Our flight control group wants its own test craft: a prototype of a small passenger flying car, electric, with four rotors. They'll fly it empty in our netted outdoor cage on dry days, to try out flight software, satellite positioning and motor drives. Nothing on the market lets them open it up and rewire it, so we build it ourselves, two a year. It should hover at 3 m on a safety line to the ground, for at least five minutes a charge. Give it a full-size cabin body with a door opening and unglazed windows, because they want the real airflow around it.

The numbers: 690 N peak thrust per rotor, about 30 kW in hover, and 355 V nominal, which is what our charger and drive benches use. The parking bay is 4.5 m long and 4.2 m wide. I'd like 150 kg; the hoist in the cage stops at 200 kg. It will be set down on concrete at up to 0.5 m/s, and two people must be able to roll it out. A net or a hand coming from the side mustn't reach the blades. We need to cut the power by hand at the craft and by radio, even when the flight computer has hung. The group will swap motor drives and flight computers all the time, so those have to come out without cutting anything.

Aim for 60,000 euros a craft in parts and workshop time. We have an ordinary prototype workshop, with machining, sheet work, welding, printing, plastics forming and composite lay-up, and suppliers for castings, mouldings, extrusions, electronics and standard parts.

**Design reasoning**

**What the thrust and weight ask for**

Four rotors at 690 N give 2,760 N. That is 1.4 times the weight at the hoist's 200 kg, and 1.7 times at the 169 kg that this layout reaches before cables. Three load cases size the structure:

- 690 N up at every rotor at once
- about 415 N a rotor in hover, for hours in total
- a landing with 4.5 kN on each main wheel and 2.25 kN on the nose wheel

**Choices that set the layout**

| Question | Taken | Alternative | Why it loses |
|---|---|---|---|
| Propeller | 1.22 m | 1.0 m | Ideal hover power at 169 kg rises from 20 to 24 kW. At 76 % efficiency that is 32 kW at the shafts, over the 30 kW. |
| Frame plan | Two fore-and-aft booms on two cross beams | Diagonal arms from the middle | 690 N × 1.53 m = 1.06 kN·m at the centre, against 0.68 in a boom. |
| Body | Formed plastic skin on a welded tube frame | Carbon sandwich that carries the load | Lighter, but every shell and ring piece is laid up and cured by hand. The cost aim decides. |
| Drive | Motor directly on the propeller | 3:1 belt, 14 N·m at 9,600 rpm | Adds a stage to maintain, and a spring between the drive under test and its propeller. |
| Arm | Two plates on edge | One square tube | The tube needs brackets for motor and inverter. Plates hold both between them. |

The rotors sit at roof level, 2,180 mm apart lengthwise and 2,160 mm across. With their guards the craft is 4.0 m long and 3.7 m wide.

**Thrust into the frame**

Each arm is a pair of 4 mm 7075 cheeks, closed to a box by two riveted channels. Three close-fitting M10 bolts hold it to the boom. At the first bolt the moment is 690 N × 0.79 m = 545 N·m. The net section modulus there is 4.6 cm³ at the lower edge, so the tension is 119 MPa at peak and about 71 MPa in hover. The upper edge has 140 MPa in compression at peak. The bolts sit above the boom's middle, on the side that thrust compresses, and a power plug passes under them.

The boom is 60 × 60 × 2.5 tube. At the main beam it sees 690 N × 0.98 m = 676 N·m over 10.6 cm³, or 64 MPa, and about 68 MPa at a screw hole between the beams. 6061 keeps about 110 MPa beside a weld. The main beam is 120 mm wide, to take the twist between the booms. Pillars, struts and hangers carry the floor rails below.

Covers and rings hide the frame's top from a sling. So four lifting eyes of 8 mm plate are welded across the booms, about 150 mm before and behind the centre of mass, and stand up through slots in the shoulder covers. The four-leg sling needs legs of at least 1.6 m. If only two eyes carry the hoist's 200 kg, each takes 981 N up and 914 N inward, or about 11 MPa at its weld. The boom itself has 61 MPa there at peak thrust.

**Motor and propeller**

| Per rotor | Needed | Available |
|---|---|---|
| Torque in hover, about 2,500 rpm | 25 N·m | 35 N·m rated |
| Torque at peak, 3,200 rpm | 42 N·m | 47 N·m |
| Supply current at peak | 50 A | 63 A branch fuse |

The motor hangs under the arm's end. An angular contact bearing takes the thrust. A wave spring lifts the floating upper bearing with 300 N and so loads both.

A 240 g blade with its centre of mass near 0.24 m pulls 0.24 × 0.24 × 335² = 6.5 kN. A square collar on each root takes this against a flat in the hub, so clamping friction doesn't have to. The collar has 0.25 mm of room above and below, so the hub halves always close on the round root. Pitch is set with a gauge.

**Keeping nets and hands out**

A hollow ring surrounds each propeller, 25 mm outside the tips. It hangs on the boom and on two thin stays from the motor mount, so it moves with the propeller and the gap holds as the arm bends. The ring isn't fastened to the body; a foam strip closes the 6 mm between them.

**Landing without suspension**

Only the tyres and the frame give. At 0.5 m/s the craft brings ½ × 169 × 0.5² = 21 J. Kept to 11.25 kN in all, this needs 4 mm of travel.

The axle is 40 × 60 × 3 tube. 4.5 kN × 0.255 m over 9.1 cm³ gives 126 MPa. It is bonded into saddles rather than welded, so it keeps its full temper, and it is drilled only on its neutral axis.

**355 V and three ways to break it**

Four 89 V modules in series hold 3.9 kWh. They lie low in a tray, about 300 mm behind the rotors' middle, to balance the long nose. Power passes a service plug, main fuse, two contactors and four branch fuses.

The contactor coils are fed through a stop button, an arming key and a separate radio receiver, all in series. The flight computer can't hold them closed against any of these.

Supply cables climb the rear struts, run through the booms and enter between the cheeks. Each inverter sits beside its motor, so the phase leads stay short, and its fins lie in the propeller's inflow.

**Materials and processes at two craft a year**

| Pieces | Material | Process | What it asks of the shape |
|---|---|---|---|
| Body shells, covers, ring halves | ASA, 1.2 to 3 mm | Thermoformed, trimmed | Quarter shells; 3 mm draft a side on the rings |
| Formers, diaphragms | ASA, 3 mm | Laser | Flat, square edges |
| Frame | 6061-T6 tube | Sawn, TIG welded | Vents in closed tubes |
| Arm cheeks, fork plates | 7075 plate | Milled, reamed | Fitted holes |
| Stay plates | 7075, 1.5 mm | Laser | Flat |
| Bells, stator carriers, hubs | 7075 | Turned, milled | Round about one axis |
| Rotor shafts | 42CrMo4 | Turned, ground | Straight bearing seats |
| Ring ribs, scoops, strakes, switchgear box | PA12 | Printed | Strakes in two lengths |
| Floor, bulkhead, avionics shelf, battery tray | 5052 sheet | Laser; the tray folded | Relief at the tray's corners |

One plug forms all 24 upper ring segments of a year. Stators, magnet rings, blades, battery modules, contactors, fuses and wheels are bought.

Plastic panels have 10 mm holes under M5 screws and wide washers, so they can slide 2.5 mm each way as they warm.

No window has a pane. Above the nose window nothing else would tie the left and right shells, so a pair of brow flanges, cemented in and bolted together, joins them there.

**Building it and getting back in**

1. Weld the frame. Pull each lifting eye to 2.7 kN along its sling leg, twice its load when two carry the craft, and check its weld for cracks. Then paint.
2. Build motors, inverters and rings on the bench, then fit each ring and arm to its boom.
3. Lift the loaded battery tray in from below, then fit floor, electronics and nose gear.
4. Cement the formers into the four shells, screw the shells to 14 lugs and bolt their seams.
5. Fit the main axle, covers and roof. Propellers go on last, after the stop circuit is tested.

A closed inverter lifts out after its plugs and eight screws. The flight computer lies under the middle of the roof, so both halves come off, with six screws each, and then a hood with four. The service plug is within reach through the door.

**Check against the brief**

| Target | Verdict |
|---|---|
| Two a year | Met; forming plugs, no production moulds |
| 690 N a rotor | To be tested; motor torque, arms (140 of about 500 MPa) and booms (64 of 110 MPa at the welds) have static margin. Fatigue of the boom welds over hours of hover must be worked out first |
| About 30 kW in hover | To be tested: 4 × 25 N·m × 262 rad/s = 26 kW, about 29 kW at 90 % efficiency; cables add weight |
| 355 V | Met: 4 × 89 V |
| 5 minutes | To be tested: 80 % of 3.9 kWh at 30 kW is 6 minutes |
| Hover at 3 m on a line | To be tested; swivel eye on the axle |
| Bay 4.5 × 4.2 m | Met: 4.0 × 3.7 m |
| 150 kg wished | Missed: 169 kg before cables, the price of plastic and aluminium. Is that acceptable, or should we price a carbon body? |
| 200 kg hoist | Met by weight: 169 kg leaves 31 kg for cables and sling; slung from four eyes on the booms, proof-loaded before the first lift |
| Landing at 0.5 m/s | Not shown: in level hover the main wheels hang 100 mm lower than the nose wheel and touch first. The axle and the pillars' welds must be worked out for that, then tested |
| Two people roll it | Met in a straight line: about 80 N at 5 % rolling resistance; turns need a wheeled lever, which isn't in the model yet |
| Blades guarded from the side | Met against a level reach: the ring spans 29 mm below to 85 mm above the blades' plane. Open against a push: the ring's give must be worked out and stay under the 25 mm to the tips; open above and below |
| Power cut by hand and by radio | Met in the circuit; to be tested |
| Drives and computer come out | Met |
| Full-size cabin, door, open windows | Met: body 3.8 m long and 1.3 m high, door opening 0.9 × 0.64 m; the nose, which has no pane to stiffen it, is still to be tested for flutter |
| 60,000 euros | Not costed; parts and workshop hours must be priced before release. Formed skins, stock tube, flat laser parts, bought stators and bought power modules serve it |

Weak spots that remain:

- The welds at the pillars' ends yield first, so inspect them after any landing near 1 m/s.
- The nose wheel doesn't steer. Turning means lifting the nose, about 34 kg, so a wheeled lever must still be designed. It has to pick up the fork plates on both sides of the tyre, and steer.
- The craft stands 2.4° nose down.
- Only 11.4 mm remains over the inverter's driver board, so its sockets lie flat and the plugs leave sideways; a replacement board needs the same.
- Four rotors leave no reserve if one stops, so it must fly only empty and on its line. The line doesn't stop a fall, and the rotors are open above and below, so the radio receiver keeps the contactors open until everyone is outside the net. The transmitter stands on stop while the key is turned at the tail. The last one out carries it along and releases it only when the net is closed. It goes back to stop before anyone enters.

design.py (build123d, millimetres) builds the pieces and their assembly, and ends with product, the parts list, where each made piece names the folder of its shop programs. Its other words: bodies: what moves as one, the first standing still; joins: how the copies of a body hold; joints: a tree, each at 0 in the pose drawn; flexible: thin and springy; rolls: how it runs on the floor; cables: drawn only; order: each copy with the way it comes from, and how far; show: about six seconds of the product at work; along: threaded on before the wire is fixed; yearly: how many are made in a year; spec: the ratings, loads, sizes and flows of such a product; drives: what moves each axis; balances: it walks, flies, swims or balances. Part 1 of 5:

FILE: design.py
"""Four-rotor flying car prototype, 4.0 x 3.7 m, 169 kg as built here.

Craft frame: X forward, Y left, Z along the rotor axes, origin midway between the rotors at the guards' seam.
Rotor frame: origin on a rotor axis, +X away from the cabin; arms and stays are drawn as (radius, z).
STANCE sets the craft on its three wheels.
"""
from collections import namedtuple
from functools import cache
from math import asin, atan2, copysign, cos, degrees, hypot, radians, sin, tan

from build123d import *


# ---- Axes
ROTOR_X, ROTOR_Y = 1090, 1080
PROP_Z, PROP_R = -25, 610
NOSE_WHEEL_X, NOSE_WHEEL_Z, NOSE_WHEEL_R = 1935, -960, 150
MAIN_WHEEL_X, MAIN_WHEEL_Y, MAIN_WHEEL_Z, MAIN_WHEEL_R = -490, 455, -1030, 180

# ---- Rotor guards
GUARD_IN, GUARD_OUT, GUARD_LOW, GUARD_TOP = 635, 770, -54, 60
GUARD_DRAFT, RING_BOND = 3, 0.15  # mm a side; the glue line between top and bottom
GUARD_CORNERS = {GUARD_LOW: (18, 22), GUARD_TOP: (45, 40)}  # inner and outer radius
RIB_WALL, RIB_WEB, RIB_PLAY, RIB_SCREWS = 4, 3, 0.3, (700, 732)
STAY_ANGLE, ROOT_BAND, STAY_BAND, SPIGOT = 59, 4, 1, 2  # degrees; a rib's band reaches this far to each side
SEGMENT = 2 * (STAY_ANGLE - STAY_BAND)
STRIP_W, STRIP_T, STRIP_DEPTH, STRIP_ARC = 24, 1, 2.2, 111  # a lap strip behind each of the ring's two seams
DIAPHRAGM_ANGLE, DIAPHRAGM_W = 19, 14  # two in each segment
RING_FOAM, FOAM_ARC = (655, 680, 8), 100  # inner radius, outer radius, thickness; the rings move with the arms, clear of the pod

# ---- Skin
SKIN, POD_WALL, CANOPY_T = 1.5, 1.2, 3
BOND, SEAM_GAP = 0.1, 0.2  # glue line and play at the edge of a cover
BELLY, RIM, FRAME_TOP, SEAM_X = -1000, -60, 25, 80
DECK = FRAME_TOP + SKIN
# Table of offsets: at each height, the (x, y) handles of the pod's left side from nose to tail.
WATERLINES = {
    -1010: [(1680, 0), (1660, 45), (1600, 90), (1520, 125), (1440, 150), (1360, 170), (1280, 190), (1090, 225), (800, 245), (600, 240), (450, 225), (340, 205),
            (260, 180), (210, 158), (180, 140), (160, 124), (146, 108), (136, 92), (129, 77), (123, 62), (118, 47), (114, 32), (111, 16), (108, 0)],
    -980: [(1910, 0), (1880, 72), (1785, 140), (1655, 195), (1520, 235), (1405, 262), (1290, 288), (1090, 326), (800, 362), (600, 378), (450, 382), (320, 378),
           (170, 368), (30, 345), (-60, 315), (-115, 280), (-150, 245), (-175, 210), (-192, 175), (-204, 140), (-214, 105), (-222, 70), (-228, 35), (-234, 0)],
    -930: [(2080, 0), (2048, 90), (1910, 170), (1722, 244), (1560, 290), (1430, 318), (1300, 344), (1090, 380), (800, 416), (600, 432), (450, 444), (320, 470),
           (150, 530), (-90, 620), (-340, 650), (-510, 620), (-560, 520), (-576, 430), (-590, 350), (-602, 280), (-614, 210), (-625, 140), (-635, 70), (-645, 0)],
    -880: [(2145, 0), (2112, 102), (1955, 188), (1755, 260), (1580, 304), (1436, 332), (1306, 355), (1090, 390), (800, 424), (600, 441), (450, 452), (312, 495),
           (135, 600), (-125, 725), (-430, 775), (-700, 750), (-722, 580), (-736, 455), (-748, 378), (-762, 305), (-775, 232), (-786, 160), (-796, 82), (-806, 0)],
    -810: [(2170, 0), (2138, 115), (1980, 205), (1775, 274), (1592, 316), (1440, 343), (1310, 364), (1090, 397), (800, 429), (600, 446), (450, 457), (310, 500),
           (130, 610), (-130, 738), (-435, 788), (-705, 762), (-734, 585), (-750, 465), (-790, 405), (-835, 335), (-865, 258), (-885, 178), (-900, 92), (-914, 0)],
    -705: [(2160, 0), (2128, 132), (1985, 228), (1780, 294), (1595, 337), (1440, 364), (1315, 381), (1090, 407), (800, 435), (600, 455), (450, 468), (310, 490),
           (130, 575), (-120, 700), (-390, 745), (-590, 708), (-645, 570), (-690, 470), (-810, 438), (-925, 388), (-990, 308), (-1022, 214), (-1042, 110), (-1060, 0)],
    -590: [(2105, 0), (2082, 142), (1962, 248), (1780, 316), (1595, 360), (1440, 386), (1320, 400), (1090, 420), (800, 446), (600, 470), (450, 492), (310, 510),
           (140, 545), (-80, 630), (-290, 675), (-450, 640), (-550, 545), (-660, 478), (-820, 444), (-1000, 402), (-1110, 335), (-1162, 240), (-1192, 125), (-1214, 0)],
    -500: [(2040, 0), (2022, 146), (1928, 262), (1765, 332), (1590, 378), (1440, 404), (1325, 416), (1090, 432), (800, 458), (600, 492), (460, 518), (320, 532),
           (160, 545), (-50, 558), (-270, 566), (-430, 558), (-540, 533), (-650, 498), (-820, 458), (-1040, 416), (-1185, 360), (-1262, 275), (-1298, 140), (-1322, 0)],
    -420: [(1975, 0), (1958, 148), (1882, 278), (1742, 345), (1585, 394), (1435, 426), (1335, 438), (1090, 448), (805, 476), (615, 514), (495, 548), (370, 575),
           (200, 598), (-20, 612), (-270, 622), (-460, 620), (-558, 595), (-650, 540), (-820, 480), (-1075, 442), (-1255, 400), (-1340, 305), (-1385, 155), (-1410, 0)],
    -360: [(1918, 0), (1903, 150), (1838, 290), (1712, 355), (1565, 406), (1428, 458), (1348, 464), (1090, 462), (810, 496), (625, 552), (525, 602), (420, 622),
           (240, 643), (0, 655), (-270, 670), (-475, 690), (-548, 672), (-622, 585), (-812, 458), (-1088, 408), (-1300, 422), (-1398, 335), (-1446, 170), (-1472, 0)],
    -300: [(1856, 0), (1842, 152), (1790, 300), (1677, 363), (1545, 416), (1428, 486), (1362, 468), (1090, 409), (808, 470), (610, 595), (538, 668), (450, 672),
           (255, 696), (0, 706), (-265, 720), (-460, 765), (-518, 735), (-597, 612), (-807, 464), (-1090, 404), (-1332, 440), (-1445, 378), (-1502, 192), (-1530, 0)],
    -170: [(1712, 0), (1702, 158), (1662, 312), (1590, 380), (1505, 436), (1430, 496), (1368, 467), (1090, 405), (805, 468), (583, 632), (490, 785), (440, 840),
           (262, 832), (0, 830), (-262, 845), (-420, 905), (-467, 825), (-579, 638), (-805, 468), (-1090, 405), (-1358, 458), (-1485, 450), (-1572, 245), (-1608, 0)],
    -105: [(1640, 0), (1630, 160), (1597, 312), (1545, 396), (1484, 466), (1432, 500), (1372, 467), (1090, 405), (805, 468), (575, 643), (461, 855), (428, 990),
           (280, 1020), (0, 1030), (-280, 1025), (-426, 1000), (-457, 863), (-574, 645), (-805, 468), (-1090, 405), (-1369, 465), (-1496, 490), (-1596, 275), (-1636, 0)],
    -78: [(1610, 0), (1601, 161), (1572, 312), (1529, 405), (1480, 478), (1434, 502), (1374, 468), (1090, 405), (805, 468), (574, 645), (455, 868), (419, 1100),
          (292, 1140), (0, 1140), (-292, 1140), (-419, 1100), (-454, 870), (-573, 646), (-805, 468), (-1090, 405), (-1372, 467), (-1501, 508), (-1603, 288), (-1645, 0)],
    -50: [(1578, 0), (1570, 162), (1545, 312), (1512, 415), (1476, 488), (1435, 504), (1375, 468), (1090, 405), (805, 468), (573, 646), (453, 873), (416, 1125),
          (295, 1156), (0, 1156), (-295, 1156), (-416, 1125), (-453, 873), (-573, 646), (-805, 468), (-1090, 405), (-1375, 468), (-1505, 525), (-1610, 300), (-1654, 0)],
}
# Openings, as corners with their radii: (x, z, r) seen from the side, (x, y, r) seen from above.
DOOR = [(-25, -163, 40), (305, -168, 200), (680, -415, 200), (770, -565, 110), (600, -805, 150), (370, -810, 150), (130, -515, 400), (-155, -415, 30)]
SIDE_WINDOW = [(790, -808, 10), (920, -620, 400), (1290, -468, 700), (1595, -448, 45), (1620, -665, 60), (1410, -805, 120)]
CHIN_WINDOW = [(1955, -868, 10), (1790, -797, 250), (1660, -815, 80), (1595, -945, 14), (1780, -932, 300)]
TAIL_WINDOW = [(-570, -515, 20), (-800, -735, 50), (-1130, -490, 30), (-950, -455, 200)]
NOSE_WINDOW = [(1612, -262, 55), (1835, -200, 110), (1880, 0, 400), (1835, 200, 110), (1612, 262, 55), (1648, 0, 700)]
NOSE_WELL = [(1600, -46, 20), (2098, -46, 30), (2098, 46, 30), (1600, 46, 20)]
MAIN_WELL = [(-660, 405, 25), (-315, 405, 25), (-315, 505, 25), (-660, 505, 25)]
KEEL_BAY = [(-550, -232, 20), (600, -232, 20), (600, 232, 20), (-550, 232, 20)]
ROOF_WINDOWS = [[(-190, 510, 30), (70, 480, 25), (115, 790, 25), (-215, 790, 25)],
                [(150, 480, 25), (310, 510, 60), (385, 650, 25), (205, 790, 25)],
                [(-310, 60, 30), (-310, 480, 40), (-640, 290, 50), (-690, 60, 30)],
                [(410, -400, 40), (860, -200, 80), (860, 200, 80), (410, 400, 40)]]
# The scoop in the nose's cheek: rim corners (x, y, z) and the deepest point.
NOSE_SCOOP = [(1772, 338, -435), (1800, 286, -745), (2050, 196, -760), (1852, 232, -650)]
SCOOP_MOUTH, SCOOP_ROUND = [(1781, -465, 8), (1808, -735, 8), (2004, -735, 12)], 25
SCOOP_WALL, SCOOP_FLANGE = 2, 16
# The strake over the tail window: its outline from the side, and (x, y) of its flat face at both ends.
STRAKE, STRAKE_FACE = [(-465, -512, 5), (-465, -448, 5), (-1215, -228, 5), (-1110, -316, 120)], [(-465, 615), (-1215, 445)]
STRAKE_JOINT, STRAKE_WALL = -840, 3  # in two lengths that fit the printer
CANOPY_ROWS = [(-1000, 200, 0), (-940, 200, 0), (-870, 200, 0), (-850, 210, 0), (-830, 260, 0), (-690, 400, 90), (-450, 630, 178), (-220, 900, 225), (50, 925, 245),
               (290, 850, 228), (520, 520, 175), (780, 345, 90), (950, 250, 0), (970, 210, 0), (990, 200, 0), (1060, 200, 0), (1120, 200, 0)]  # x, half width, rise
CANOPY_SECTION = [(1, 0), (0.86, 0.27), (0.62, 0.76), (0.3, 0.97), (0, 1), (-0.3, 0.97), (-0.62, 0.76)]  # shares of half width and rise
CANOPY_REAR, CANOPY_FRONT, CANOPY_SIDE = -920, 1040, 970
DECK_ROUND = [(-110, -0.25), (-85, -0.125), (-60, 0), (-35, 0.125), (DECK, 0.45), (DECK, 1)]  # z, share of the set-back
BROW_SETBACK, TAIL_SETBACK, SHOULDER_SETBACK = 130, 60, 10
SHOULDER_IN, SHOULDER_LOW, COWL_REAR, TAIL_FRONT = 900, -68, 975, -855
SHOULDER_SEAT = [(-410, SHOULDER_LOW, 6), (410, SHOULDER_LOW, 6), (410, 0), (-410, 0)]
RING_GAP, SHEET_HOLE = 2, 6
COVER_HOLE, COVER_WASHER = 10, (5.3, 19, 2.5)  # plastic panels slide 2.5 each way under rubber-faced washers
COWL_SCREWS, TAIL_SCREWS, SHOULDER_SCREWS = (1180, 1360), (-1080, -1230, -1400), (-275, 0, 275)  # x
TAB_SCREWS, SILL_SCREW = (100, 260), 935  # y
STOP_PANEL, PANEL_X, PANEL_SCREW = (70, 150, 2), -1530, 20  # on the tail's tip, in reach from behind the craft
SWITCH_Y, SWITCH_WINDOW = 48, 38
FLOOR = [(235, 262), (600, 305), (830, 300), (1100, 272), (1300, 236), (1480, 190), (1660, 116), (1760, 40)]

# ---- Fasteners
CLEAR = {3: 3.4, 4: 4.5, 5: 5.5, 8: 9}
PITCH = {3: 0.5, 4: 0.7, 5: 0.8, 8: 1.25, 10: 1.5, 12: 1.75, 16: 2}
RIVET_NUT_D, RIVET_NUT_L = 7, 11  # M5
INSERT, CLINCH_NUTS = (6, 8, 14), {3: (4.2, 6.3, 1.5), 5: (6.4, 8.7, 2)}  # M5 hole, length, boss; hole, diameter, height
FITTED_D, FITTED_THREAD = 10, 20  # bolts whose plain shank fills a reamed hole
RIVET_D, RIVET_HOLE = 4, 4.1
CONE_WASHERS = {5: (5.3, 11, 1.2), 8: (8.4, 18, 2)}  # DIN 6796, pressed flat from 1.55 and 2.6
DOWEL_D, DOWEL_L, DOWEL_HOLE, DOWEL_PLAY, PIN_GRIP, WASHER_T = 5, 12, 13, 0.1, 0.025, 2
LEAD_IN, POINT = 0.5, 0.6  # a drill's point is 0.6 x its radius long
EDGE_BREAK = 0.35  # on the open cut edges of pieces too large to tumble

BOOM, MAIN_BEAM, BEAM, SPINE = (60, 60, 2.5), (120, 60, 2.5), (40, 60, 2), (30, 60, 2)  # the main beam takes the twist between the booms
RAIL, KEEL, BRACE, POST, AXLE = (40, 80, 2), (60, 80, 3), (30, 30, 2), (25, 25, 3), (40, 60, 3)
REAR_KEEL = (*KEEL[:2], 2)  # in line with the keel, it carries the nose wheel's moment across the front tie to the middle one
PILLAR, PILLAR_BEND, ROD, TUBE_CORNER = (30, 2), 150, (12, 1.5), 1
BOOM_END, BEAM_X, RAIL_Y, KEEL_END = 450, 150, 200, 1770
BOOM_Z, BOOM_LOW = FRAME_TOP - BOOM[1] / 2, FRAME_TOP - BOOM[1]
BEAM_FACE = BEAM_X + BEAM[0] / 2
MAIN_BEAM_X = BEAM_FACE - MAIN_BEAM[0] / 2
RAIL_Z, RAIL_TOP = BELLY + RAIL[1] / 2, BELLY + RAIL[1]
POST_X, HANGER_X, TAIL_STAY_X = 1430, 1000, -880
TIES = (MAIN_WHEEL_X, 260, HANGER_X)
LIFT_EYE, LIFT_HOLE, LIFT_ROOM = (58, 36, 38, 8), (14, 22), 3  # width at the weld and at the top, height, thickness; diameter, height; play in the cover's slot
OUTRIGGER_END, TAIL_END, RAIL_END, STRUT_LEAN, DIAGONAL_X = 290, -1570, -540, 34, -425
STAY_LEAN, DIAGONAL_LEAN = (degrees(atan2(run, BOOM_LOW - RAIL_TOP)) for run in (MAIN_WHEEL_X - TAIL_STAY_X, -BEAM_X - DIAGONAL_X))
PILLAR_PATH = [(BEAM_FACE, 540, BOOM_Z), (290, 540, BOOM_Z), (800, 390, -430), (800, RAIL_Y, -820), (800, RAIL_Y, RAIL_TOP)]
SHEET, TRAY_T, BEND_R, VENT = 1.5, 2, 3, 3
TRAY_SCREWS, FLOOR_SCREWS, KEEL_SCREWS = range(-420, 181, 150), range(330, 931, 150), (1130, 1330, 1530)  # x
STRUT_SCREWS = (150, 420, 690, 960)  # from the strut's foot
BULKHEAD_LOW, BULKHEAD_TOP, BULKHEAD_T = -850, -45, 1
BULKHEAD_WINDOWS = [[(400, -85, 20), (700, -85, 15), (652, -160, 20), (400, -160, 20)], [(45, -590, 30), (370, -590, 25), (232, -800, 30), (45, -800, 30)]]

# ---- Formers: flat plates cemented into the shells, bolted to each other at the seams and screwed to lugs on the frame
FORMER_T, FORMER_W, EAR_R, EAR_W = 3, 28, 14, 24
POD_LUG, LUG_ROOT, LUG_REACH = (52, 20, 6), 38, 40  # length, width, thickness; width at the weld; from there to its M5 thread
RAIL_EAR, KEEL_EAR = ((face + LUG_REACH, RAIL_TOP - 20) for face in (RAIL_Y + RAIL[0] / 2, KEEL[0] / 2))
KNEE_EAR, LINTEL_EAR = ((y, BOOM_LOW - LUG_REACH) for y in (270, 930))
# Each lies square to axis 0, 1 or 2 from a station on, and follows the skin within a reach of the other two (u from, u to, v from, v to).
# Its ear is the hole for a lug's screw, then the places from which arms lead there.
Former = namedtuple("Former", "shell axis station reach bolts ear", defaults=[(), ()])
SILL = ((236, 700, BELLY, -510), [(410, -943), (603, -825), (545, -573)], [RAIL_EAR, (260, -980), (300, -975)])
LINTEL = ((875, 1100, -200, RIM), [(1005, -89)], [LINTEL_EAR, (900, -135), (965, -110)])
UNDER_RIM = RIM - FORMER_T - BOND
FORMERS = {
    "Nose flange": Former("Front", 1, 0, (1800, 2200, -880, -350), [(2123, -836), (2111, -684), (2031, -537), (1910, -392)]),
    "Brow flange": Former("Front", 1, 0, (1500, 1638, -130, UNDER_RIM), [(1582, -78), (1615, -108)]),  # ties the shells above the open nose window
    "Cheek former": Former("Front", 0, 1630, (200, 500, -790, -200)),
    "Chin former": Former("Front", 0, 1500, (185, 500, BELLY, -755), ear=[KEEL_EAR, (205, -975), (290, -905)]),
    "Front knee": Former("Front", 0, HANGER_X - POD_LUG[2], (300, 500, -580, UNDER_RIM), ear=[KNEE_EAR, (415, -95), (415, -240)]),
    "Door former": Former("Front", 0, 770, (310, 600, BELLY, UNDER_RIM), ear=[RAIL_EAR, (330, -968), (405, -895)]),
    "Front sill flange": Former("Front", 0, SEAM_X, *SILL),
    "Front lintel flange": Former("Front", 0, SEAM_X, *LINTEL),
    "Front rim flange": Former("Front", 2, RIM - FORMER_T, (380, 1700, 1, 1000)),
    "Rear sill flange": Former("Rear", 0, SEAM_X - FORMER_T, *SILL),
    "Rear lintel flange": Former("Rear", 0, SEAM_X - FORMER_T, *LINTEL),
    "Sponson former": Former("Rear", 0, -230, (236, 1100, BELLY, RIM), ear=[RAIL_EAR, (340, -950)]),
    "Tail knee": Former("Rear", 0, TAIL_STAY_X - POD_LUG[2], (300, 500, -455, UNDER_RIM), ear=[KNEE_EAR, (445, -95), (445, -240)]),
    "Tail flange": Former("Rear", 1, 0, (-1700, -560, BELLY, UNDER_RIM), [(-659, -895), (-902, -785), (-1151, -602), (-1382, -406), (-1538, -223), (-1601, -94)]),
    "Rear rim flange": Former("Rear", 2, RIM - FORMER_T, (-1700, -380, 1, 1000)),
}

# ---- Arms and stays
CHEEK_T, STAY_T, STAY_GAP = 4, 1.5, 14
CHEEK = [(76, 118, 4), (76, 152, 4), (172, 152, 8), (172, 236, 8), (395, 236, 30), (690, 45, 60), (740, FRAME_TOP - 0.5, 100), (913, FRAME_TOP - 0.5, 6), (913, BOOM_LOW, 6),
         (632, BOOM_LOW, 6), (632, 10, 30), (560, 10, 200), (330, 75, 200), (122, 75, 6), (122, 118, 5)]
CHEEK_WINDOWS = [[(205, 158, 5), (345, 158, 5), (345, 205, 5), (205, 205, 5)], [(392, 135, 6), (450, 135, 6), (450, 174, 6), (392, 212, 6)], [(490, 102, 6), (562, 102, 4), (490, 148, 6)]]
CHEEK_EYE = (255, 101, 24)
CAP, RIVET_PITCH, RIVET_EDGE = (20, BOOM[0], 2), 50, 11  # channels that close the arm to a box: flange, back, wall
CAPS = {"Top cap": (CHEEK[5], CHEEK[4], 60, 5), "Bottom cap": (CHEEK[12], CHEEK[11], 20, 4)}  # the cheek's edge from corner to corner, set-back, rivets a side
ROOT_BOLTS = [(r, BOOM_Z + 12) for r in (790, 842, 894)]  # in sleeves, on the side that thrust compresses; a power plug passes under them
SLEEVE_D = 16
STAY = [(82, 118, 5), (400, 118, 500), (620, 22, 3), (662, 62, 3), (420, 175, 600), (82, 175, 5)]
STAY_INNER, STAY_TIES, STAY_OUTER = [(90, 127), (140, 143)], [(260, 146), (380, 140), (500, 105)], [(592, 65), (630, 55)]
STAY_BOLTS = STAY_INNER + STAY_TIES + STAY_OUTER
STAY_LUG = [(580, 45, 3), (620, 26), (645, 15), (680, 50), (655, 62), (580, 97, 3)]

# ---- Motor: direct-drive outrunner under the arm's end
MOUNT_Z, MOUNT_TOP, LUG_TOP, MOUNT_R, MOUNT_FILLET = 118, 126, 152, 72, 8.5
LUG_IN, ARM_LUG_END, STAY_LUG_END, MOUNT_BORE = 80, 140, 150, 54
LUG_DOWELS = [(87, 135), (133, 135)]
LUG_SCREWS, LUG_POCKET = [(r, z + dz) for r, z in LUG_DOWELS for dz in (-9, 9)], (-110, 32, 46, 7)  # pocket: x, length, width, radius
TAP_DEPTH, DRILL_DEPTH = 16, 20  # M5 holes for the cheeks
MOTOR_PCD, HUB_PCD = 110, 75  # 6 x M8 each
MOTOR_VENTS, BELL_VENTS = (54, 26), (79, 38)  # radius of their circle, diameter
SHAFT_D, BEARING_D, BEARING_W, BEARING_LAND = 30, 62, 16, 40  # ISO 15 size 206
BELL_R, BOSS_Z, BELL_Z, BELL_FLOOR, BELL_TOP = 110, 34, 45, 50, 102
LOWER_BEARING, UPPER_BEARING, LOCKNUT_Z = (BELL_FLOOR + k * BEARING_W for k in (1, 3, 4))
# The lower bearing is shrunk in under a shoulder and takes the thrust. A wave spring on that shoulder lifts the floating upper one, and so loads both the way of the thrust.
BEARING_SHRINK, SHOULDER_BORE, SPIGOT_Z = 0.04, 52, LOCKNUT_Z + 0.5
WAVE_ROOM, WAVE_T, WAVES, WAVE_PRESS = 3, 0.8, 4, 0.2
STATOR_IN, STATOR_OUT, STATOR_Z, STACK, SLOTS, POLES = 75, 98, 73, 26, 24, 28
AIR_GAP, YOKE_R, YOKE_T, KEY_R, KEY_D, KEY_L = 1, 107, 5.5, 78.5, 3, 12
LEAD_ANGLE, COMB_T, COMB_SCREWS = 120, 4, [(65, 15), (65, -15)]  # where the winding's leads leave
CARRIER_Z, CARRIER_RIM, CARRIER_WEB, FLANGE_TOP, CARRIER_ROOM = 62, 71, 106, 104, (37, 71)
SHAFT_TOP, SHAFT_THREAD, ENCODER_SCREW, MAGNET_D, MAGNET_H = 124, 12, 34, 8, 3
HOLDER_D, HOLDER_Z = 20, 114  # an aluminium plug keeps the encoder's magnet clear of the steel shaft
HUB_D, HUB_HALF, HUB_GAP, HUB_POST_D = 100, 18, 0.5, 14
PILOT_D, ROOT_D, COLLAR_W, COLLAR_R, POCKET_CORNER = 20, 24, 30, 22, 12
COLLAR_ROOM = 0.25  # over and under each collar, so that the halves clamp the round roots, at the pitch set with a gauge
POCKET_DEPTH, HUB_TOP, HUB_LOW = COLLAR_W / 2 + COLLAR_ROOM, PROP_Z + HUB_HALF, PROP_Z - HUB_HALF
POST_SEAT, HUB_SCREW_R, HUB_SCREW_HOLE = 4, 41, 5.2  # three screws of its own keep the propeller a balanced unit
BLADE = [(HUB_D / 2 + 0.1, 30, 30, 37), (85, 38, 26, 35), (130, 72, 17, 29), (190, 96, 12, 23), (290, 88, 9, 16), (400, 72, 7, 12), (510, 55, 5, 10), (580, 42, 4, 9),
         (PROP_R, 26, 2.5, 9)]  # radius, chord, thickness, pitch

# ---- Inverter, in its own frame: X toward the arm's root, Y up, Z from the fins to the lid
CASE_AT, CASE_L, CASE_W, LID_T = (280, 178), 200, 100, 2
CASE_H, FIN_H, CASE_FLOOR, FIN_GAP, FIN_PITCH = BOOM[0] - LID_T, 16, 20, 4, 5.5
FIN_BANKS, FLOOR_THREAD = [(-81.5, 2), (-64, 17), (36, 10)], 8  # first gap and count; the ribs between the banks take the floor's blind threads
GASKET_T, GASKET_ROOM, GASKET_W = 2, 1.4, 4  # closed-cell foam, squeezed by 30 %
CASE_LID_SCREWS, LID_THREAD = [(x, y) for x in (-84, 0, 84) for y in (-45.5, 45.5)], 10
CASE_SCREWS = [(x, y) for x in (-93, 93) for y in (-43, 43)]
CASE_ROOM = [(side * x, side * y, r) for side in (1, -1) for x, y, r in ((71, -46, 9), (94, -23, 9), (94, 23, 9), (71, 46, 9), (11, 46, 9), (3, 41.5, 4), (-3, 41.5, 4), (-11, 46, 9))]
GASKET_SEAT = [(side * x, side * y, 9) for side in (1, -1) for x, y in ((70, -53), (103, -20), (103, 20), (70, 53))]  # the four corners stay, and bear lid and cheek metal to metal
PORT_Z, POWER_PORT, SIGNAL_PORT, POWER_THREAD, SIGNAL_THREAD = 39, -12, 18, 25, 12
MODULE_X, MODULE_H, MODULE_EAR, MODULE_SCREW, CAPACITOR_X = -20, 12, 5, 50, 58
LINK_X, LINK_Y, LINK_T = (6, 46), 14, 1.5
RESISTOR, RESISTOR_AT = (48, 10, 8), (-24, 34)  # it discharges the link capacitor
PHASE_STUDS = [(-48, y) for y in (-16, 0, 16)]
BOARD_T, STANDOFF_H, BOARD_EDGE, BOARD_HOLE = 1.6, 25, 5, 3.2
DRIVER_BOARD, DRIVER_PLUGS, GATE_HEADER_Y = (110, 80), {"bus": (40, 22), "encoder": (-36, -10)}, -24
SIDE_ENTRY_H = 3.5  # the driver's JST XA sockets lie flat under the lid, with their pins at this height

# ---- Landing gear
WHEEL_BORE, WHEEL_SEAT, WHEEL_BEARING_W, WHEEL_LAND = 17, 35, 10, 22.8  # bearing 6003
WHEEL_HUB_W, WHEEL_HUB_R, WHEEL_COLLAR, WHEEL_SPACER_D = 50, 23, 5, 22
MAIN_RIM, MAIN_TYRE_W, NOSE_RIM, NOSE_TYRE_W = (122, 134, 50), 70, (103, 115, 26), 44  # rim: inner radius, outer radius, width
BEAD_GRIP = 0.3  # the tyres are stretched over their rims
AXLE_END, STUB_SHANK, STUB_THREAD = 415, 60, 23
SADDLE, SADDLE_BOLT, SADDLE_HOLE, SADDLE_RELIEF = (76, 66, 20), 29, 8.5, 5  # length, height, width; one holds the axle under each rail
SLEEVE_THREAD = 27  # M8, in the sleeves that are welded through the rails
AXLE_BLOCK = tuple(size - 2 * AXLE[2] - 0.3 for size in AXLE[:2])
JOURNAL_D, EYE_SLEEVE_D, EYE_THREAD = WHEEL_BORE - 0.03, 20, 24
STUB_SEAT = MAIN_WHEEL_Y - WHEEL_HUB_W / 2 - AXLE_END
STUB_END = STUB_SEAT + WHEEL_HUB_W + 27
FORK_T, FORK_BOLTS = 6, (1690, 1750)
FORK = [(1670, -988, 5), (1790, -988, 100), (1955, -979, 17), (1955, -941, 17), (1790, -932, 100), (1670, -932, 5)]

# ---- Battery, switchgear and avionics
TRAY_REAR, TRAY_FRONT, TRAY_Y, TRAY_FLANGE, TRAY_Z, TRAY_END_H = -458, 234, 178, 226, -1060, 56
TRAY_FLOOR = TRAY_Z + TRAY_T
BATTERY, BATTERY_X, TERMINAL_Y, STRAP_W = (75, 330, 160), range(-414, -179, 78), 130, 25
CUSHION, CUSHION_Y, BATTERY_Z = (300, 20, 6), 148, TRAY_FLOOR + 3.7  # the straps squeeze the foam from 6 to 3.7
BATTERY_TOP = BATTERY_Z + BATTERY[2]
STRAP_Y, STRAP_SCREW_Z, STRAP_END, PAD_T = TRAY_Y - TRAY_T, -1030, -1042, 10
BOX_X, BOX, BOX_WALL, BOX_LIP, BOX_LID_T, PLINTH, BAR_Z, BAR_T, BAR_W = 25, (320, 300, 100), 2.5, 8, 4, 14, 30, 3, 20
LID_SCREWS = [(u * x, v * y) for x, y in ((148, 138), (148, 58), (50, 138)) for u in (1, -1) for v in (1, -1)]
BOX_FEET = [(x, y) for x in (-135, 135) for y in (-70, 70)]
PLUS_X, MINUS_X, BRANCH_Y, FEED_Y, SENSOR_Y, MINUS_STUD = 2, -110, (-75, -25, 25, 75), 116, 95, (135, -105)
# Each power joint is clamped between a stud's steel collar and a nut on a conical washer; no plastic lies in the clamp.
INSULATOR, STUD_COLLAR, STUD_ROOT, STUD_LENGTHS = (20, 20), 2, 8, {5: 16, 8: 20}  # insulator: across flats, height
STUD_PLINTH, TAP_TAB, TAP_FUSE = (28, 4, 3), 1, (10, 14, 52)  # plinth: diameter, floor, socket; fuse: diameter, from and to along its tab
BRANCH_FUSE, MAIN_FUSE, MAIN_FUSE_X = (18, 38, 62, 5), (36, 50, 76, 8), 130  # diameter, length, distance of the holes, screw
BOX_UNITS = {"Contactor": ([(75, 100), (75, -100)], 36), "Converter": ([(62, 0)], 36), "Precharge unit": ([(-95, 112)], 36)}  # places, reach of the ears
EAR_T = 3
MAIN_D, SUPPLY_D, PHASE_D, SIGNAL_D, TAP_D, THERMISTOR_D, WIRE_D, HARNESS_D = 11, 6.5, 5.5, 5, 4, 3, 2, 12.1  # cables; the harness is four signal leads
HARNESS_TIES, RANGER_TIES, STOP_TIES = (230, 460, 690), (20, 140), range(-380, -1381, -250)  # y on the cross beam, x on the right rail, x under the tail spine
GROMMET_X, GROMMET_HOLE, CORE_PITCH, DUCT_Z = (-45, -100), 35, 7, BOOM_Z - 6  # front arm, rear arm; the holes pass a power plug
OUTLET_Y, GLANDS, LID_PORTS = 110, [(-125, -20), (-125, -62)], [(-20, 110), (-20, -110)]
CHARGE_AT, SWITCH_THREAD, PLUG_AT, PLUG_HOLE, PLUG_SCREW = (25, 45), 22, (85, 0), 44, 34
RANGER_X, RANGER_EAR, RANGER_LENS = 210, 30, 20
SHELF, ISOLATOR_Y, ISOLATOR_H, ISOLATOR_THREAD, MASTER_AT, MASTER_H = (340, 300, 2), 130, 15, 7.5, (-70, -90), 22
FLIGHT_BOARD, HOOD_ROOM, HOOD_WALL, PLUG_PITCH = (140, 110), 12, 2, 2.5
# Latching JST XA plugs as (x, y, poles): each pin-out has its own number of poles.
FLIGHT_PLUGS = {"rear left": (-48, 46, 5), "front left": (-29, 46, 5), "battery monitor": (-10, 46, 4), "switchgear": (15, 46, 7), "Command receiver": (45, 46, 4),
                "rear right": (-48, -46, 5), "front right": (-29, -46, 5), "supply": (-8, -46, 6), "range finder": (15, -46, 4), "Telemetry modem": (45, -46, 4),
                "Satellite antenna": (58, 0, 4), "Stop receiver": (-58, 28, 3), "stop panel": (-58, 12, 2), "Backup battery": (-58, -22, 8)}
SHELF_TOP = FRAME_TOP + ISOLATOR_H + SHELF[2]
SHELF_UNITS = {"Satellite antenna": ((125, 0), 42), "Command receiver": ((45, 110), 33), "Telemetry modem": ((45, -110), 33),
               "Stop receiver": ((-130, 72), 33), "Backup battery": ((-130, -45), 58)}  # place, reach of the ears along Y


def ring_profile(bore, outside, length):
    return [(bore / 2, 0, 0.3), (outside / 2, 0, 0.3), (outside / 2, length, 0.3), (bore / 2, length, 0.3)]


# Turned pieces as (radius, z) or (radius, z, chamfer)
PROFILES = {
    "bell": [(SHAFT_D / 2 + 0.025, BOSS_Z, 1), (HUB_D / 2, BOSS_Z, LEAD_IN), (HUB_D / 2 + 6, BELL_Z), (BELL_R, BELL_Z, 2), (BELL_R, BELL_TOP, LEAD_IN), (YOKE_R + BOND, BELL_TOP, LEAD_IN),
             (YOKE_R + BOND, STATOR_Z - 1), (YOKE_R - 1.5, STATOR_Z - 1), (YOKE_R - 1.5, BELL_FLOOR, 2), (SHAFT_D / 2 + 0.025, BELL_FLOOR, LEAD_IN)],
    "carrier": [((BEARING_D - BEARING_SHRINK) / 2, CARRIER_Z, 1), (CARRIER_ROOM[0], CARRIER_Z, LEAD_IN), (CARRIER_ROOM[0], CARRIER_RIM), (STATOR_IN - 0.04, CARRIER_RIM, 1),
                (STATOR_IN - 0.04, STATOR_Z + STACK), (STATOR_IN + 7, STATOR_Z + STACK), (STATOR_IN + 7, FLANGE_TOP, LEAD_IN), (STATOR_IN - 1, FLANGE_TOP), (STATOR_IN - 1, MOUNT_Z, LEAD_IN),
                (BEARING_D / 2 + 0.01, MOUNT_Z, 1), (BEARING_D / 2 + 0.01, UPPER_BEARING - WAVE_ROOM), (SHOULDER_BORE / 2, UPPER_BEARING - WAVE_ROOM),
                (SHOULDER_BORE / 2, LOWER_BEARING + BEARING_W), ((BEARING_D - BEARING_SHRINK) / 2, LOWER_BEARING + BEARING_W)],
    "shaft": [(7, HUB_LOW - 1), (PILOT_D / 2 - 0.02, HUB_LOW - 1, 1), (PILOT_D / 2 - 0.02, BOSS_Z - 6), (21, BOSS_Z - 6, LEAD_IN), (21, BOSS_Z, LEAD_IN), (SHAFT_D / 2 + 0.004, BOSS_Z),
              (SHAFT_D / 2 + 0.004, SHAFT_TOP, 1), (HOLDER_D / 2, SHAFT_TOP), (HOLDER_D / 2, HOLDER_Z), (0, HOLDER_Z - POINT * HOLDER_D / 2), (0, 60 + POINT * 7), (7, 60)],
    "holder": [(0, HOLDER_Z), (HOLDER_D / 2 - 0.05, HOLDER_Z, 0.3), (HOLDER_D / 2 - 0.05, SHAFT_TOP, 0.3), (MAGNET_D / 2 + 0.05, SHAFT_TOP),
               (MAGNET_D / 2 + 0.05, SHAFT_TOP - MAGNET_H), (0, SHAFT_TOP - MAGNET_H - POINT * (MAGNET_D / 2 + 0.05))],
    "stub": [(0, -STUB_SHANK), (WHEEL_SPACER_D / 2 - 0.025, -STUB_SHANK, 1), (WHEEL_SPACER_D / 2 - 0.025, 0), (14, 0), (14, 5, LEAD_IN), (WHEEL_SPACER_D / 2, 5),
             (WHEEL_SPACER_D / 2, STUB_SEAT, 0.3), (JOURNAL_D / 2, STUB_SEAT), (JOURNAL_D / 2, STUB_SEAT + WHEEL_HUB_W + 1), (8, STUB_SEAT + WHEEL_HUB_W + 2), (8, STUB_END, 1.5), (0, STUB_END)],
    "eye sleeve": [(0, 0), (EYE_SLEEVE_D / 2 - 0.03, 0, 0.3), (EYE_SLEEVE_D / 2 - 0.03, AXLE[0]), (14, AXLE[0]), (14, AXLE[0] + 4, LEAD_IN), (0, AXLE[0] + 4)],
    "inner spacer": ring_profile(SHAFT_D + 0.1, BEARING_LAND - 2, BEARING_W),
    "hub post": ring_profile(8.2, HUB_POST_D + PIN_GRIP, BOSS_Z + POST_SEAT - HUB_TOP),
    "sleeve": ring_profile(FITTED_D + DOWEL_PLAY, SLEEVE_D - 0.06, BOOM[0]),
    "rail sleeve": ring_profile(8 - PITCH[8], SLEEVE_D - 0.06, RAIL[1]),
    "stay spacer": ring_profile(CLEAR[5], 10, STAY_GAP),
    "wheel spacer": ring_profile(WHEEL_BORE + 0.2, WHEEL_SPACER_D, WHEEL_HUB_W - 2 * WHEEL_BEARING_W),
    "wheel collar": ring_profile(WHEEL_BORE + 0.2, WHEEL_SPACER_D, WHEEL_COLLAR),
}
NOSE_AXLE = (JOURNAL_D, KEEL[0], 8, 19)  # diameter, length, thread at both ends and its depth

# Cutting list: each tube lies along X; holes go through one wall, as (wall, x, offset, diameter).
Tube = namedtuple("Tube", "section start end holes lean", defaults=[0])
UP, DOWN, LEFT, RIGHT, FORE, AFT = (0, 0, 1), (0, 0, -1), (0, 1, 0), (0, -1, 0), (1, 0, 0), (-1, 0, 0)
SIDES = (1, -1)


def row(walls, stations, d=RIVET_NUT_D, offset=0):
    return [(wall, x, offset, d) for wall in walls for x in stations]


def paired(stations):
    return [side * x for x in stations for side in SIDES]


def upright(section, lean=0, holes=row([UP], [60], VENT)):
    return Tube(section, 0, (BOOM_LOW - RAIL_TOP) / cos(radians(lean)), holes, lean)


PANEL_SCREWS, SADDLE_BOLTS = ([middle + x for x in paired([reach])] for middle, reach in ((PANEL_X, PANEL_SCREW), (MAIN_WHEEL_X, SADDLE_BOLT)))
TUBES = {
    **{f"boom {hand}": Tube(BOOM, -BOOM_END, BOOM_END, row([UP], SHOULDER_SCREWS) + row([DOWN], paired(ROTOR_X - r for r in RIB_SCREWS)) + row([inboard], GROMMET_X, GROMMET_HOLE)
                            + [hole for r, z in ROOT_BOLTS for hole in row([LEFT, RIGHT], paired([ROTOR_X - r]), SLEEVE_D, z - BOOM_Z)]) for hand, inboard in (("left", RIGHT), ("right", LEFT))},
    "main beam": Tube(MAIN_BEAM, BOOM[0] / 2 - ROTOR_Y, ROTOR_Y - BOOM[0] / 2, row([UP], paired([ISOLATOR_Y, SILL_SCREW]), offset=MAIN_BEAM_X - BEAM_X) + row([DOWN], [0], VENT)),
    "cross beam": Tube(BEAM, BOOM[0] / 2 - ROTOR_Y, ROTOR_Y - BOOM[0] / 2, row([UP], paired([ISOLATOR_Y, SILL_SCREW])) + row([DOWN], [0], VENT)),
    "rail": Tube(RAIL, RAIL_END, TIES[-1] + RAIL[0] / 2, row([DOWN], [*TRAY_SCREWS, *FLOOR_SCREWS]) + row([UP, DOWN], SADDLE_BOLTS, SLEEVE_D)
                 + row([UP], [PILLAR_PATH[-1][0]], VENT)),  # the pillar vents into the rail
    "floor tie": Tube(RAIL, RAIL[0] / 2 - RAIL_Y, RAIL_Y - RAIL[0] / 2, row([UP], [0], VENT)),
    "keel": Tube(KEEL, TIES[-1] + RAIL[0] / 2, KEEL_END, row([DOWN], KEEL_SCREWS) + row([LEFT, RIGHT], FORK_BOLTS, SLEEVE_D)),
    "rear keel": Tube(REAR_KEEL, TIES[1] + RAIL[0] / 2, TIES[-1] - RAIL[0] / 2, row([UP], [(TIES[1] + TIES[-1]) / 2], VENT)),
    "nose spine": Tube(SPINE, BEAM_FACE, POST_X + SPINE[0] / 2, row([UP], COWL_SCREWS)),
    "middle spine": Tube(SPINE, BEAM[0] - BEAM_FACE, BEAM_FACE - MAIN_BEAM[0], row([DOWN], [0], VENT)),
    "tail spine": Tube(SPINE, TAIL_END, -BEAM_FACE, row([UP], [*TAIL_SCREWS, *PANEL_SCREWS])),
    "outrigger": Tube(SPINE, SPINE[0] / 2, OUTRIGGER_END, row([UP], TAB_SCREWS)),
    "rear strut": upright(BRACE, STRUT_LEAN, row([UP, DOWN], STRUT_SCREWS)),
    "nose post": upright(POST),
    "diagonal": upright(BRACE, DIAGONAL_LEAN),
    "hanger": upright(ROD),
    "tail stay": upright(ROD, STAY_LEAN),
    # The axle is drilled on its neutral axis only: 126 MPa at 4.5 kN a wheel.
    "axle beam": Tube(AXLE, -AXLE_END, AXLE_END, row([LEFT, RIGHT], paired([AXLE_END - STUB_SHANK / 2]), CLEAR[8]) + row([LEFT, RIGHT], [0], EYE_SLEEVE_D)),
}
CORNERS = {"front left": (1, 1), "front right": (1, -1), "rear right": (-1, -1), "rear left": (-1, 1)}
ROOF_SCREWS = [*[(x, y) for x in (HANGER_X, TAIL_STAY_X) for y in TAB_SCREWS], *[(x, SILL_SCREW) for x in paired([BEAM_X])]]
SWITCHES = [(PANEL_X, y) for y in paired([SWITCH_Y])]
DECK_LOW = {"cowl": RIM + SEAM_GAP, "tail": RIM + SEAM_GAP, "shoulder": SHOULDER_LOW + SEAM_GAP, "canopy": 0}
DECKS = {  # reach as (x from, x to, y from, y to), wall, screw holes
    "cowl": ((COWL_REAR, 1700, -700, 700), SKIN, [*[(x, 0) for x in COWL_SCREWS], *[(HANGER_X, y) for y in paired(TAB_SCREWS)]]),
    "tail": ((-1700, TAIL_FRONT, -700, 700), SKIN, [*[(x, 0) for x in (*TAIL_SCREWS, *PANEL_SCREWS)], *[(TAIL_STAY_X, y) for y in paired(TAB_SCREWS)]]),
    "shoulder": ((-500, 500, SHOULDER_IN, 1200), SKIN, [*[(x, ROTOR_Y) for x in SHOULDER_SCREWS], *[(x, SILL_SCREW) for x in paired([BEAM_X])]]),
    "canopy": ((CANOPY_REAR, CANOPY_FRONT, SEAM_GAP, CANOPY_SIDE), CANOPY_T, ROOF_SCREWS),
}


def outline(corners):
    """A flat face from corners (u, v) or (u, v, radius)."""
    with BuildSketch() as sketch:
        Polygon(*[c[:2] for c in corners], align=None)
        for u, v, radius in (c for c in corners if len(c) == 3):
            fillet(sketch.vertices().sort_by_distance((u, v, 0))[0], radius)
    face = sketch.face()
    return face if face.normal_at().Z > 0 else -face


def mirrored(shape):
    with BuildPart() as other:
        add(shape.mirror(Plane.XZ))
    return other.part


# ---- Lofting: a net is a list of sections, each a list of handles of one smooth cubic surface.

def blend(handles, t):
    """Point and slope of the curve that these handles fair; t = 0 lies at the second handle."""
    i = max(0, min(int(t), len(handles) - 4))
    f, g = t - i, 1 - t + i
    shares = ((g**3 / 6, f**3 / 2 - f * f + 2 / 3, g**3 / 2 - g * g + 2 / 3, f**3 / 6), (-g * g / 2, 1.5 * f * f - 2 * f, 2 * g - 1.5 * g * g, f * f / 2))
    return [[sum(w * p[k] for w, p in zip(share, handles[i:])) for k in range(3)] for share in shares]


def lofted(net, levels, stations, depth):
    """Points of the surface at a depth under its outside, three to a span, between two sections and two handles."""
    grid = []
    for level in range(3 * levels[0], 3 * levels[1] + 1):
        row, climb = zip(*(blend(column, level / 3) for column in zip(*net)))
        places = [(*blend(row, k / 3), blend(climb, k / 3)[0]) for k in range(3 * stations[0], 3 * stations[1] + 1)]
        grid.append([Vector(p) - Vector(along).cross(Vector(up)).normalized() * depth for p, along, up in places])
    return grid


def between(top, bottom):
    """The solid between two lofted surfaces."""
    def poles(line):
        spans = zip(line[::3], line[1::3], line[2::3], line[3::3])
        return [line[0]] + [p for a, b, c, d in spans for p in ((b * 18 - a * 5 - c * 9 + d * 2) / 6, (c * 18 - d * 5 - b * 9 + a * 2) / 6, d)]

    a, b = ([poles(column) for column in zip(*map(poles, grid))] for grid in (top, bottom))
    along, up = range(0, len(a) - 1, 3), range(0, len(a[0]) - 1, 3)
    patches = [[line[j:j + 4] for line in side[i:i + 4]] for side in (a, b) for i in along for j in up]
    patches += [[side[i][j:j + 4] for side in (a, b)] for i in (0, -1) for j in up]
    patches += [[[line[j] for line in side[i:i + 4]] for side in (a, b)] for i in along for j in (0, -1)]
    return Solid(Shell([Face.make_bezier_surface(patch) for patch in patches]))


def panel(patch, wall=SKIN, depth=0):
    return between(lofted(*patch, depth), lofted(*patch, depth + wall))


def both_sides(row):
    """A waterline carried five handles across the centre plane at the nose and three at the tail."""
    return [(x, -y) for x, y in row[5:0:-1]] + row + [(x, -y) for x, y in row[-2:-5:-1]]


def deck_net(inward, back, low=RIM):
    """The pod's rim carried up and rounded over into the flat deck."""
    level = len(WATERLINES) - 1
    for _ in range(8):
        (_, _, z), (_, _, rate) = blend([row[0] for row in POD], level)
        level += (low - z) / rate
    rim = [blend(column, level)[0] for column in zip(*POD)]
    return [[(x + inward[0] * share, y + inward[1] * share, z) for x, y, _ in rim] for z, share in DECK_ROUND + [(DECK, share) for share in (1.5, 1 + back, 1 + 1.5 * back)]]


POD = [[(x, y, z) for x, y in both_sides(row)] for z, row in WATERLINES.items()]
POD = [[tuple(Vector(a) * 2 - Vector(b)) for a, b in zip(POD[0], POD[1])], *POD, [tuple(Vector(a) * 2 - Vector(b)) for a, b in zip(POD[-1], POD[-2])]]
KEEL_TO_RIM = (0, len(WATERLINES) - 1)
PATCHES = {  # net, first and last section, first and last handle
    "front": (POD, KEEL_TO_RIM, (3, 18)),
    "rear": (POD, KEEL_TO_RIM, (16, 28)),
    "cheek": (POD, (3, 9), (4, 8)),
    "flank": (POD, (6, 11), (19, 24)),
    "cowl": (deck_net((-BROW_SETBACK, 0), 5), (0, 6), (0, 8)),
    "shoulder": (deck_net((0, -SHOULDER_SETBACK), 29, SHOULDER_LOW), (0, 6), (15, 19)),
    "tail": (deck_net((TAIL_SETBACK, 0), 15), (0, 6), (25, 29)),
    "canopy": ([[(x, y, DECK + CANOPY_T + rise * share) for y, share in [(CANOPY_SIDE + 60, 0), (CANOPY_SIDE + 40, 0), (half + 25, 0), (half + 12, 0)] + [(half * u, v) for u, v in CANOPY_SECTION]]
                for x, half, rise in CANOPY_ROWS], (0, len(CANOPY_ROWS) - 3), (0, 8)),
}


def scoop(depth):
    """The three-sided dent in the nose's cheek."""
    *rim, pit = map(Vector, NOSE_SCOOP)
    with BuildPart() as dent:
        with Locations(pit):
            Box(700, 300, 700)
        for a, b in zip(rim, rim[1:] + rim[:1]):
            n = (a - pit).cross(b - pit).normalized()
            n = n if n.Y > 0 else -n
            split(bisect_by=Plane(pit - n * depth, z_dir=n))
        fillet(dent.edges().sort_by_distance(pit)[:3], SCOOP_ROUND + depth)
    return dent.part


@cache
def side_shell(end):
    front = end == "front"
    with BuildPart() as shell:
        add(panel(PATCHES[end], POD_WALL))
        with Locations((SEAM_X, 0, BELLY)):
            Box(2200, 1300, RIM - BELLY, align=(Align.MIN if front else Align.MAX, Align.MIN, Align.MIN), mode=Mode.INTERSECT)
        extrude([Plane.XZ * outline(window) for window in (DOOR, SHOULDER_SEAT, *((SIDE_WINDOW, CHIN_WINDOW, SCOOP_MOUTH) if front else [TAIL_WINDOW]))], -1300, mode=Mode.SUBTRACT)
        extrude([Pos(Z=BELLY - 10) * outline(well) for well in (KEEL_BAY, NOSE_WELL if front else MAIN_WELL)], 210, mode=Mode.SUBTRACT)
        if front:
            extrude(outline(NOSE_WINDOW), -450, mode=Mode.SUBTRACT)
    return shell.part


def make_front_shell_left():
    return side_shell("front")


def make_front_shell_right():
    return mirrored(side_shell("front"))


def make_rear_shell_left():
    return side_shell("rear")


def make_rear_shell_right():
    return mirrored(side_shell("rear"))


@cache
def make_scoop_left():
    with BuildPart() as duct:
        add(scoop(SCOOP_WALL) & panel(PATCHES["cheek"], 55, POD_WALL + SCOOP_WALL / 2))
        add(panel(PATCHES["cheek"], SCOOP_WALL, POD_WALL + BOND))
        add(scoop(0), mode=Mode.SUBTRACT)
        extrude(Plane.XZ * Face(outline(SCOOP_MOUTH).outer_wire().offset_2d(SCOOP_FLANGE)), 400, dir=LEFT, mode=Mode.INTERSECT)
    return duct.part


def make_scoop_right():
    return mirrored(make_scoop_left())


@cache
def strake(end):
    skin = lofted(*PATCHES["flank"], -2 * BOND)
    (x0, y0), (x1, y1) = STRAKE_FACE
    face = Plane((x0, y0, 0), z_dir=(y1 - y0, x0 - x1, 0))
    with BuildPart() as hollow:
        extrude(Plane.XZ * Face(outline(STRAKE).outer_wire().offset_2d(-STRAKE_WALL)), y0, dir=LEFT)
        split(bisect_by=face.offset(-STRAKE_WALL), keep=Keep.BOTTOM)
    with BuildPart() as rib:
        extrude(Plane.XZ.offset(-400) * outline(STRAKE), y0, dir=LEFT)
        split(bisect_by=face, keep=Keep.BOTTOM)
        add(hollow.part, mode=Mode.SUBTRACT)
        split(bisect_by=Plane((STRAKE_JOINT, 0, 0), z_dir=FORE if end == "front" else AFT).offset(BOND / 2))
        add(between(skin, [[p - Vector(0, 250) for p in line] for line in skin]), mode=Mode.SUBTRACT)
    return rib.part


def make_front_strake_left():
    return strake("front")


def make_front_strake_right():
    return mirrored(strake("front"))


def make_rear_strake_left():
    return strake("rear")


def make_rear_strake_right():
    return mirrored(strake("rear"))


def deck_plan(name):
    """A deck seen from above: its reach, less the rings."""
    x0, x1, y0, y1 = DECKS[name][0]
    with BuildSketch() as plan:
        Polygon((x0, y0), (x1, y0), (x1, y1), (x0, y1), align=None)
        with GridLocations(2 * ROTOR_X, 2 * ROTOR_Y, 2, 2):
            Circle(GUARD_OUT + RING_GAP, mode=Mode.SUBTRACT)
    return plan.face()

@cache
def deck(name):
    _, wall, screws = DECKS[name]
    with BuildPart() as cover:
        add(panel(PATCHES[name], wall))
        extrude(Pos(Z=DECK_LOW[name]) * deck_plan(name), 400, dir=UP, mode=Mode.INTERSECT)
        if name == "canopy":
            extrude([outline(window) for window in ROOF_WINDOWS], 400, mode=Mode.SUBTRACT)
        with Locations(*screws):
            Cylinder(COVER_HOLE / 2, 100, mode=Mode.SUBTRACT)
        if name == "tail":
            bore(SWITCH_WINDOW, 0, 2 * DECK, SWITCHES)
        if name == "shoulder":
            block(LIFT_EYE[3] + 2 * LIFT_ROOM, LIFT_EYE[0] + 2 * LIFT_ROOM, 0, 2 * DECK, [(x, ROTOR_Y) for x in paired([BEAM_X])], LIFT_ROOM, Mode.SUBTRACT)
    return cover.part


def make_cowl():
    return deck("cowl")


def make_tail_deck():
    return deck("tail")


def make_shoulder_cover():
    return deck("shoulder")


def make_roof_left():
    return deck("canopy")


def make_roof_right():
    return mirrored(deck("canopy"))


# ---- Features, for use inside BuildPart

def facing(way, points):
    """Places whose Z points the given way."""
    return [Plane(point, x_dir=LEFT if way[0] else FORE, z_dir=way).location for point in points]


def round_about(radius, count=6, first=0):
    return [(radius * cos(a), radius * sin(a)) for a in (radians(first + 360 * k / count) for k in range(count))]


def disc(d, z0, z1, at=((0, 0),), mode=Mode.ADD):
    with Locations(*[(x, y, (z0 + z1) / 2) for x, y in at]):
        Cylinder(d / 2, abs(z1 - z0), mode=mode)


def bore(d, z0, z1, at=((0, 0),)):
    disc(d, z0, z1, at, Mode.SUBTRACT)


def oblong(length, width, radius=0):
    return outline([(x * length / 2, y * width / 2, *([radius] if radius else [])) for x, y in CORNERS.values()])


def block(length, width, z0, z1, at=((0, 0),), radius=0, mode=Mode.ADD):
    extrude([Pos(x, y, z0) * oblong(length, width, radius) for x, y in at], z1 - z0, mode=mode)


def hexagonal(flats):
    return outline(round_about(flats / 2 / cos(radians(30))))


def hexagon(flats, z0, z1, mode=Mode.ADD):
    extrude(Pos(Z=z0) * hexagonal(flats), z1 - z0, mode=mode)


def chamfered(profile):
    """The plain points of a profile whose corners may carry a chamfer."""
    points = []
    for before, (r, z, *size), after in zip(profile[-1:] + profile, profile, profile[1:] + profile[:1]):
        points += [(r + (u - r) * size[0] / hypot(u - r, v - z), z + (v - z) * size[0] / hypot(u - r, v - z)) for u, v, *_ in (before, after)] if size else [(r, z)]
    return points


def spin(corners, half_angle=180, mode=Mode.ADD):
    revolve(Rot(Z=-half_angle) * (Plane.XZ * outline(corners)), Axis.Z, 2 * half_angle, mode=mode)


def turned(profile):
    with BuildPart() as piece:
        spin(chamfered(profile))
    return piece.part


def tapped(places, d, depth):
    """Blind threads, drilled deeper at the core size."""
    core, deep = (d - PITCH[d]) / 2, depth + DRILL_DEPTH - TAP_DEPTH
    hole = turned([(0, 0), (d / 2, 0), (d / 2, -depth), (core, -depth), (core, -deep), (0, -deep - POINT * core)])
    add([place * hole for place in places], mode=Mode.SUBTRACT)


def plate(face, thickness, holes, windows=()):
    """A flat piece on z = 0; holes are listed by their diameter."""
    with BuildPart() as piece:
        extrude(face, thickness, dir=UP)
        for d, centres in holes.items():
            bore(d, 0, thickness, centres)
        for window in windows:
            extrude(outline(window), thickness, mode=Mode.SUBTRACT)
    return piece.part


# ---- Formers

def under_skin(level, station):
    """A point a glue line under the pod's skin, and the way inward from there."""
    first = int(station)
    line, climb = zip(*(blend([section[k] for section in POD], level) for k in range(first, first + 4)))
    (p, along), (up, _) = blend(line, station - first), blend(climb, station - first)
    inward = Vector(up).cross(Vector(along)).normalized()
    return tuple(Vector(p) + Vector(0, BOND) + inward * (POD_WALL + BOND)), tuple(inward)


def skin_section(shell, axis, value):
    """Where a plane cuts the inside of the left skin: at each step up or along it, the point and the way inward in that plane."""
    nose, tail = 4, len(POD[0]) - 5
    steps = (nose, tail) if axis == 2 else KEEL_TO_RIM
    rising = [(tail, nose), (nose, nose + 1) if shell == "Front" else (tail, tail - 1), KEEL_TO_RIM][axis]
    section = {}
    for k in range(8 * steps[0], 8 * steps[1] + 1):
        low, high = rising
        for _ in range(20):
            middle = (low + high) / 2
            p, inward = under_skin(middle, k / 8) if axis == 2 else under_skin(k / 8, middle)
            low, high = (middle, high) if p[axis] < value else (low, middle)
        if abs(p[axis] - value) < SEAM_GAP:
            section[k] = Vector(p[:axis] + p[axis + 1:]), Vector(inward[:axis] + inward[axis + 1:]).normalized()
    return section
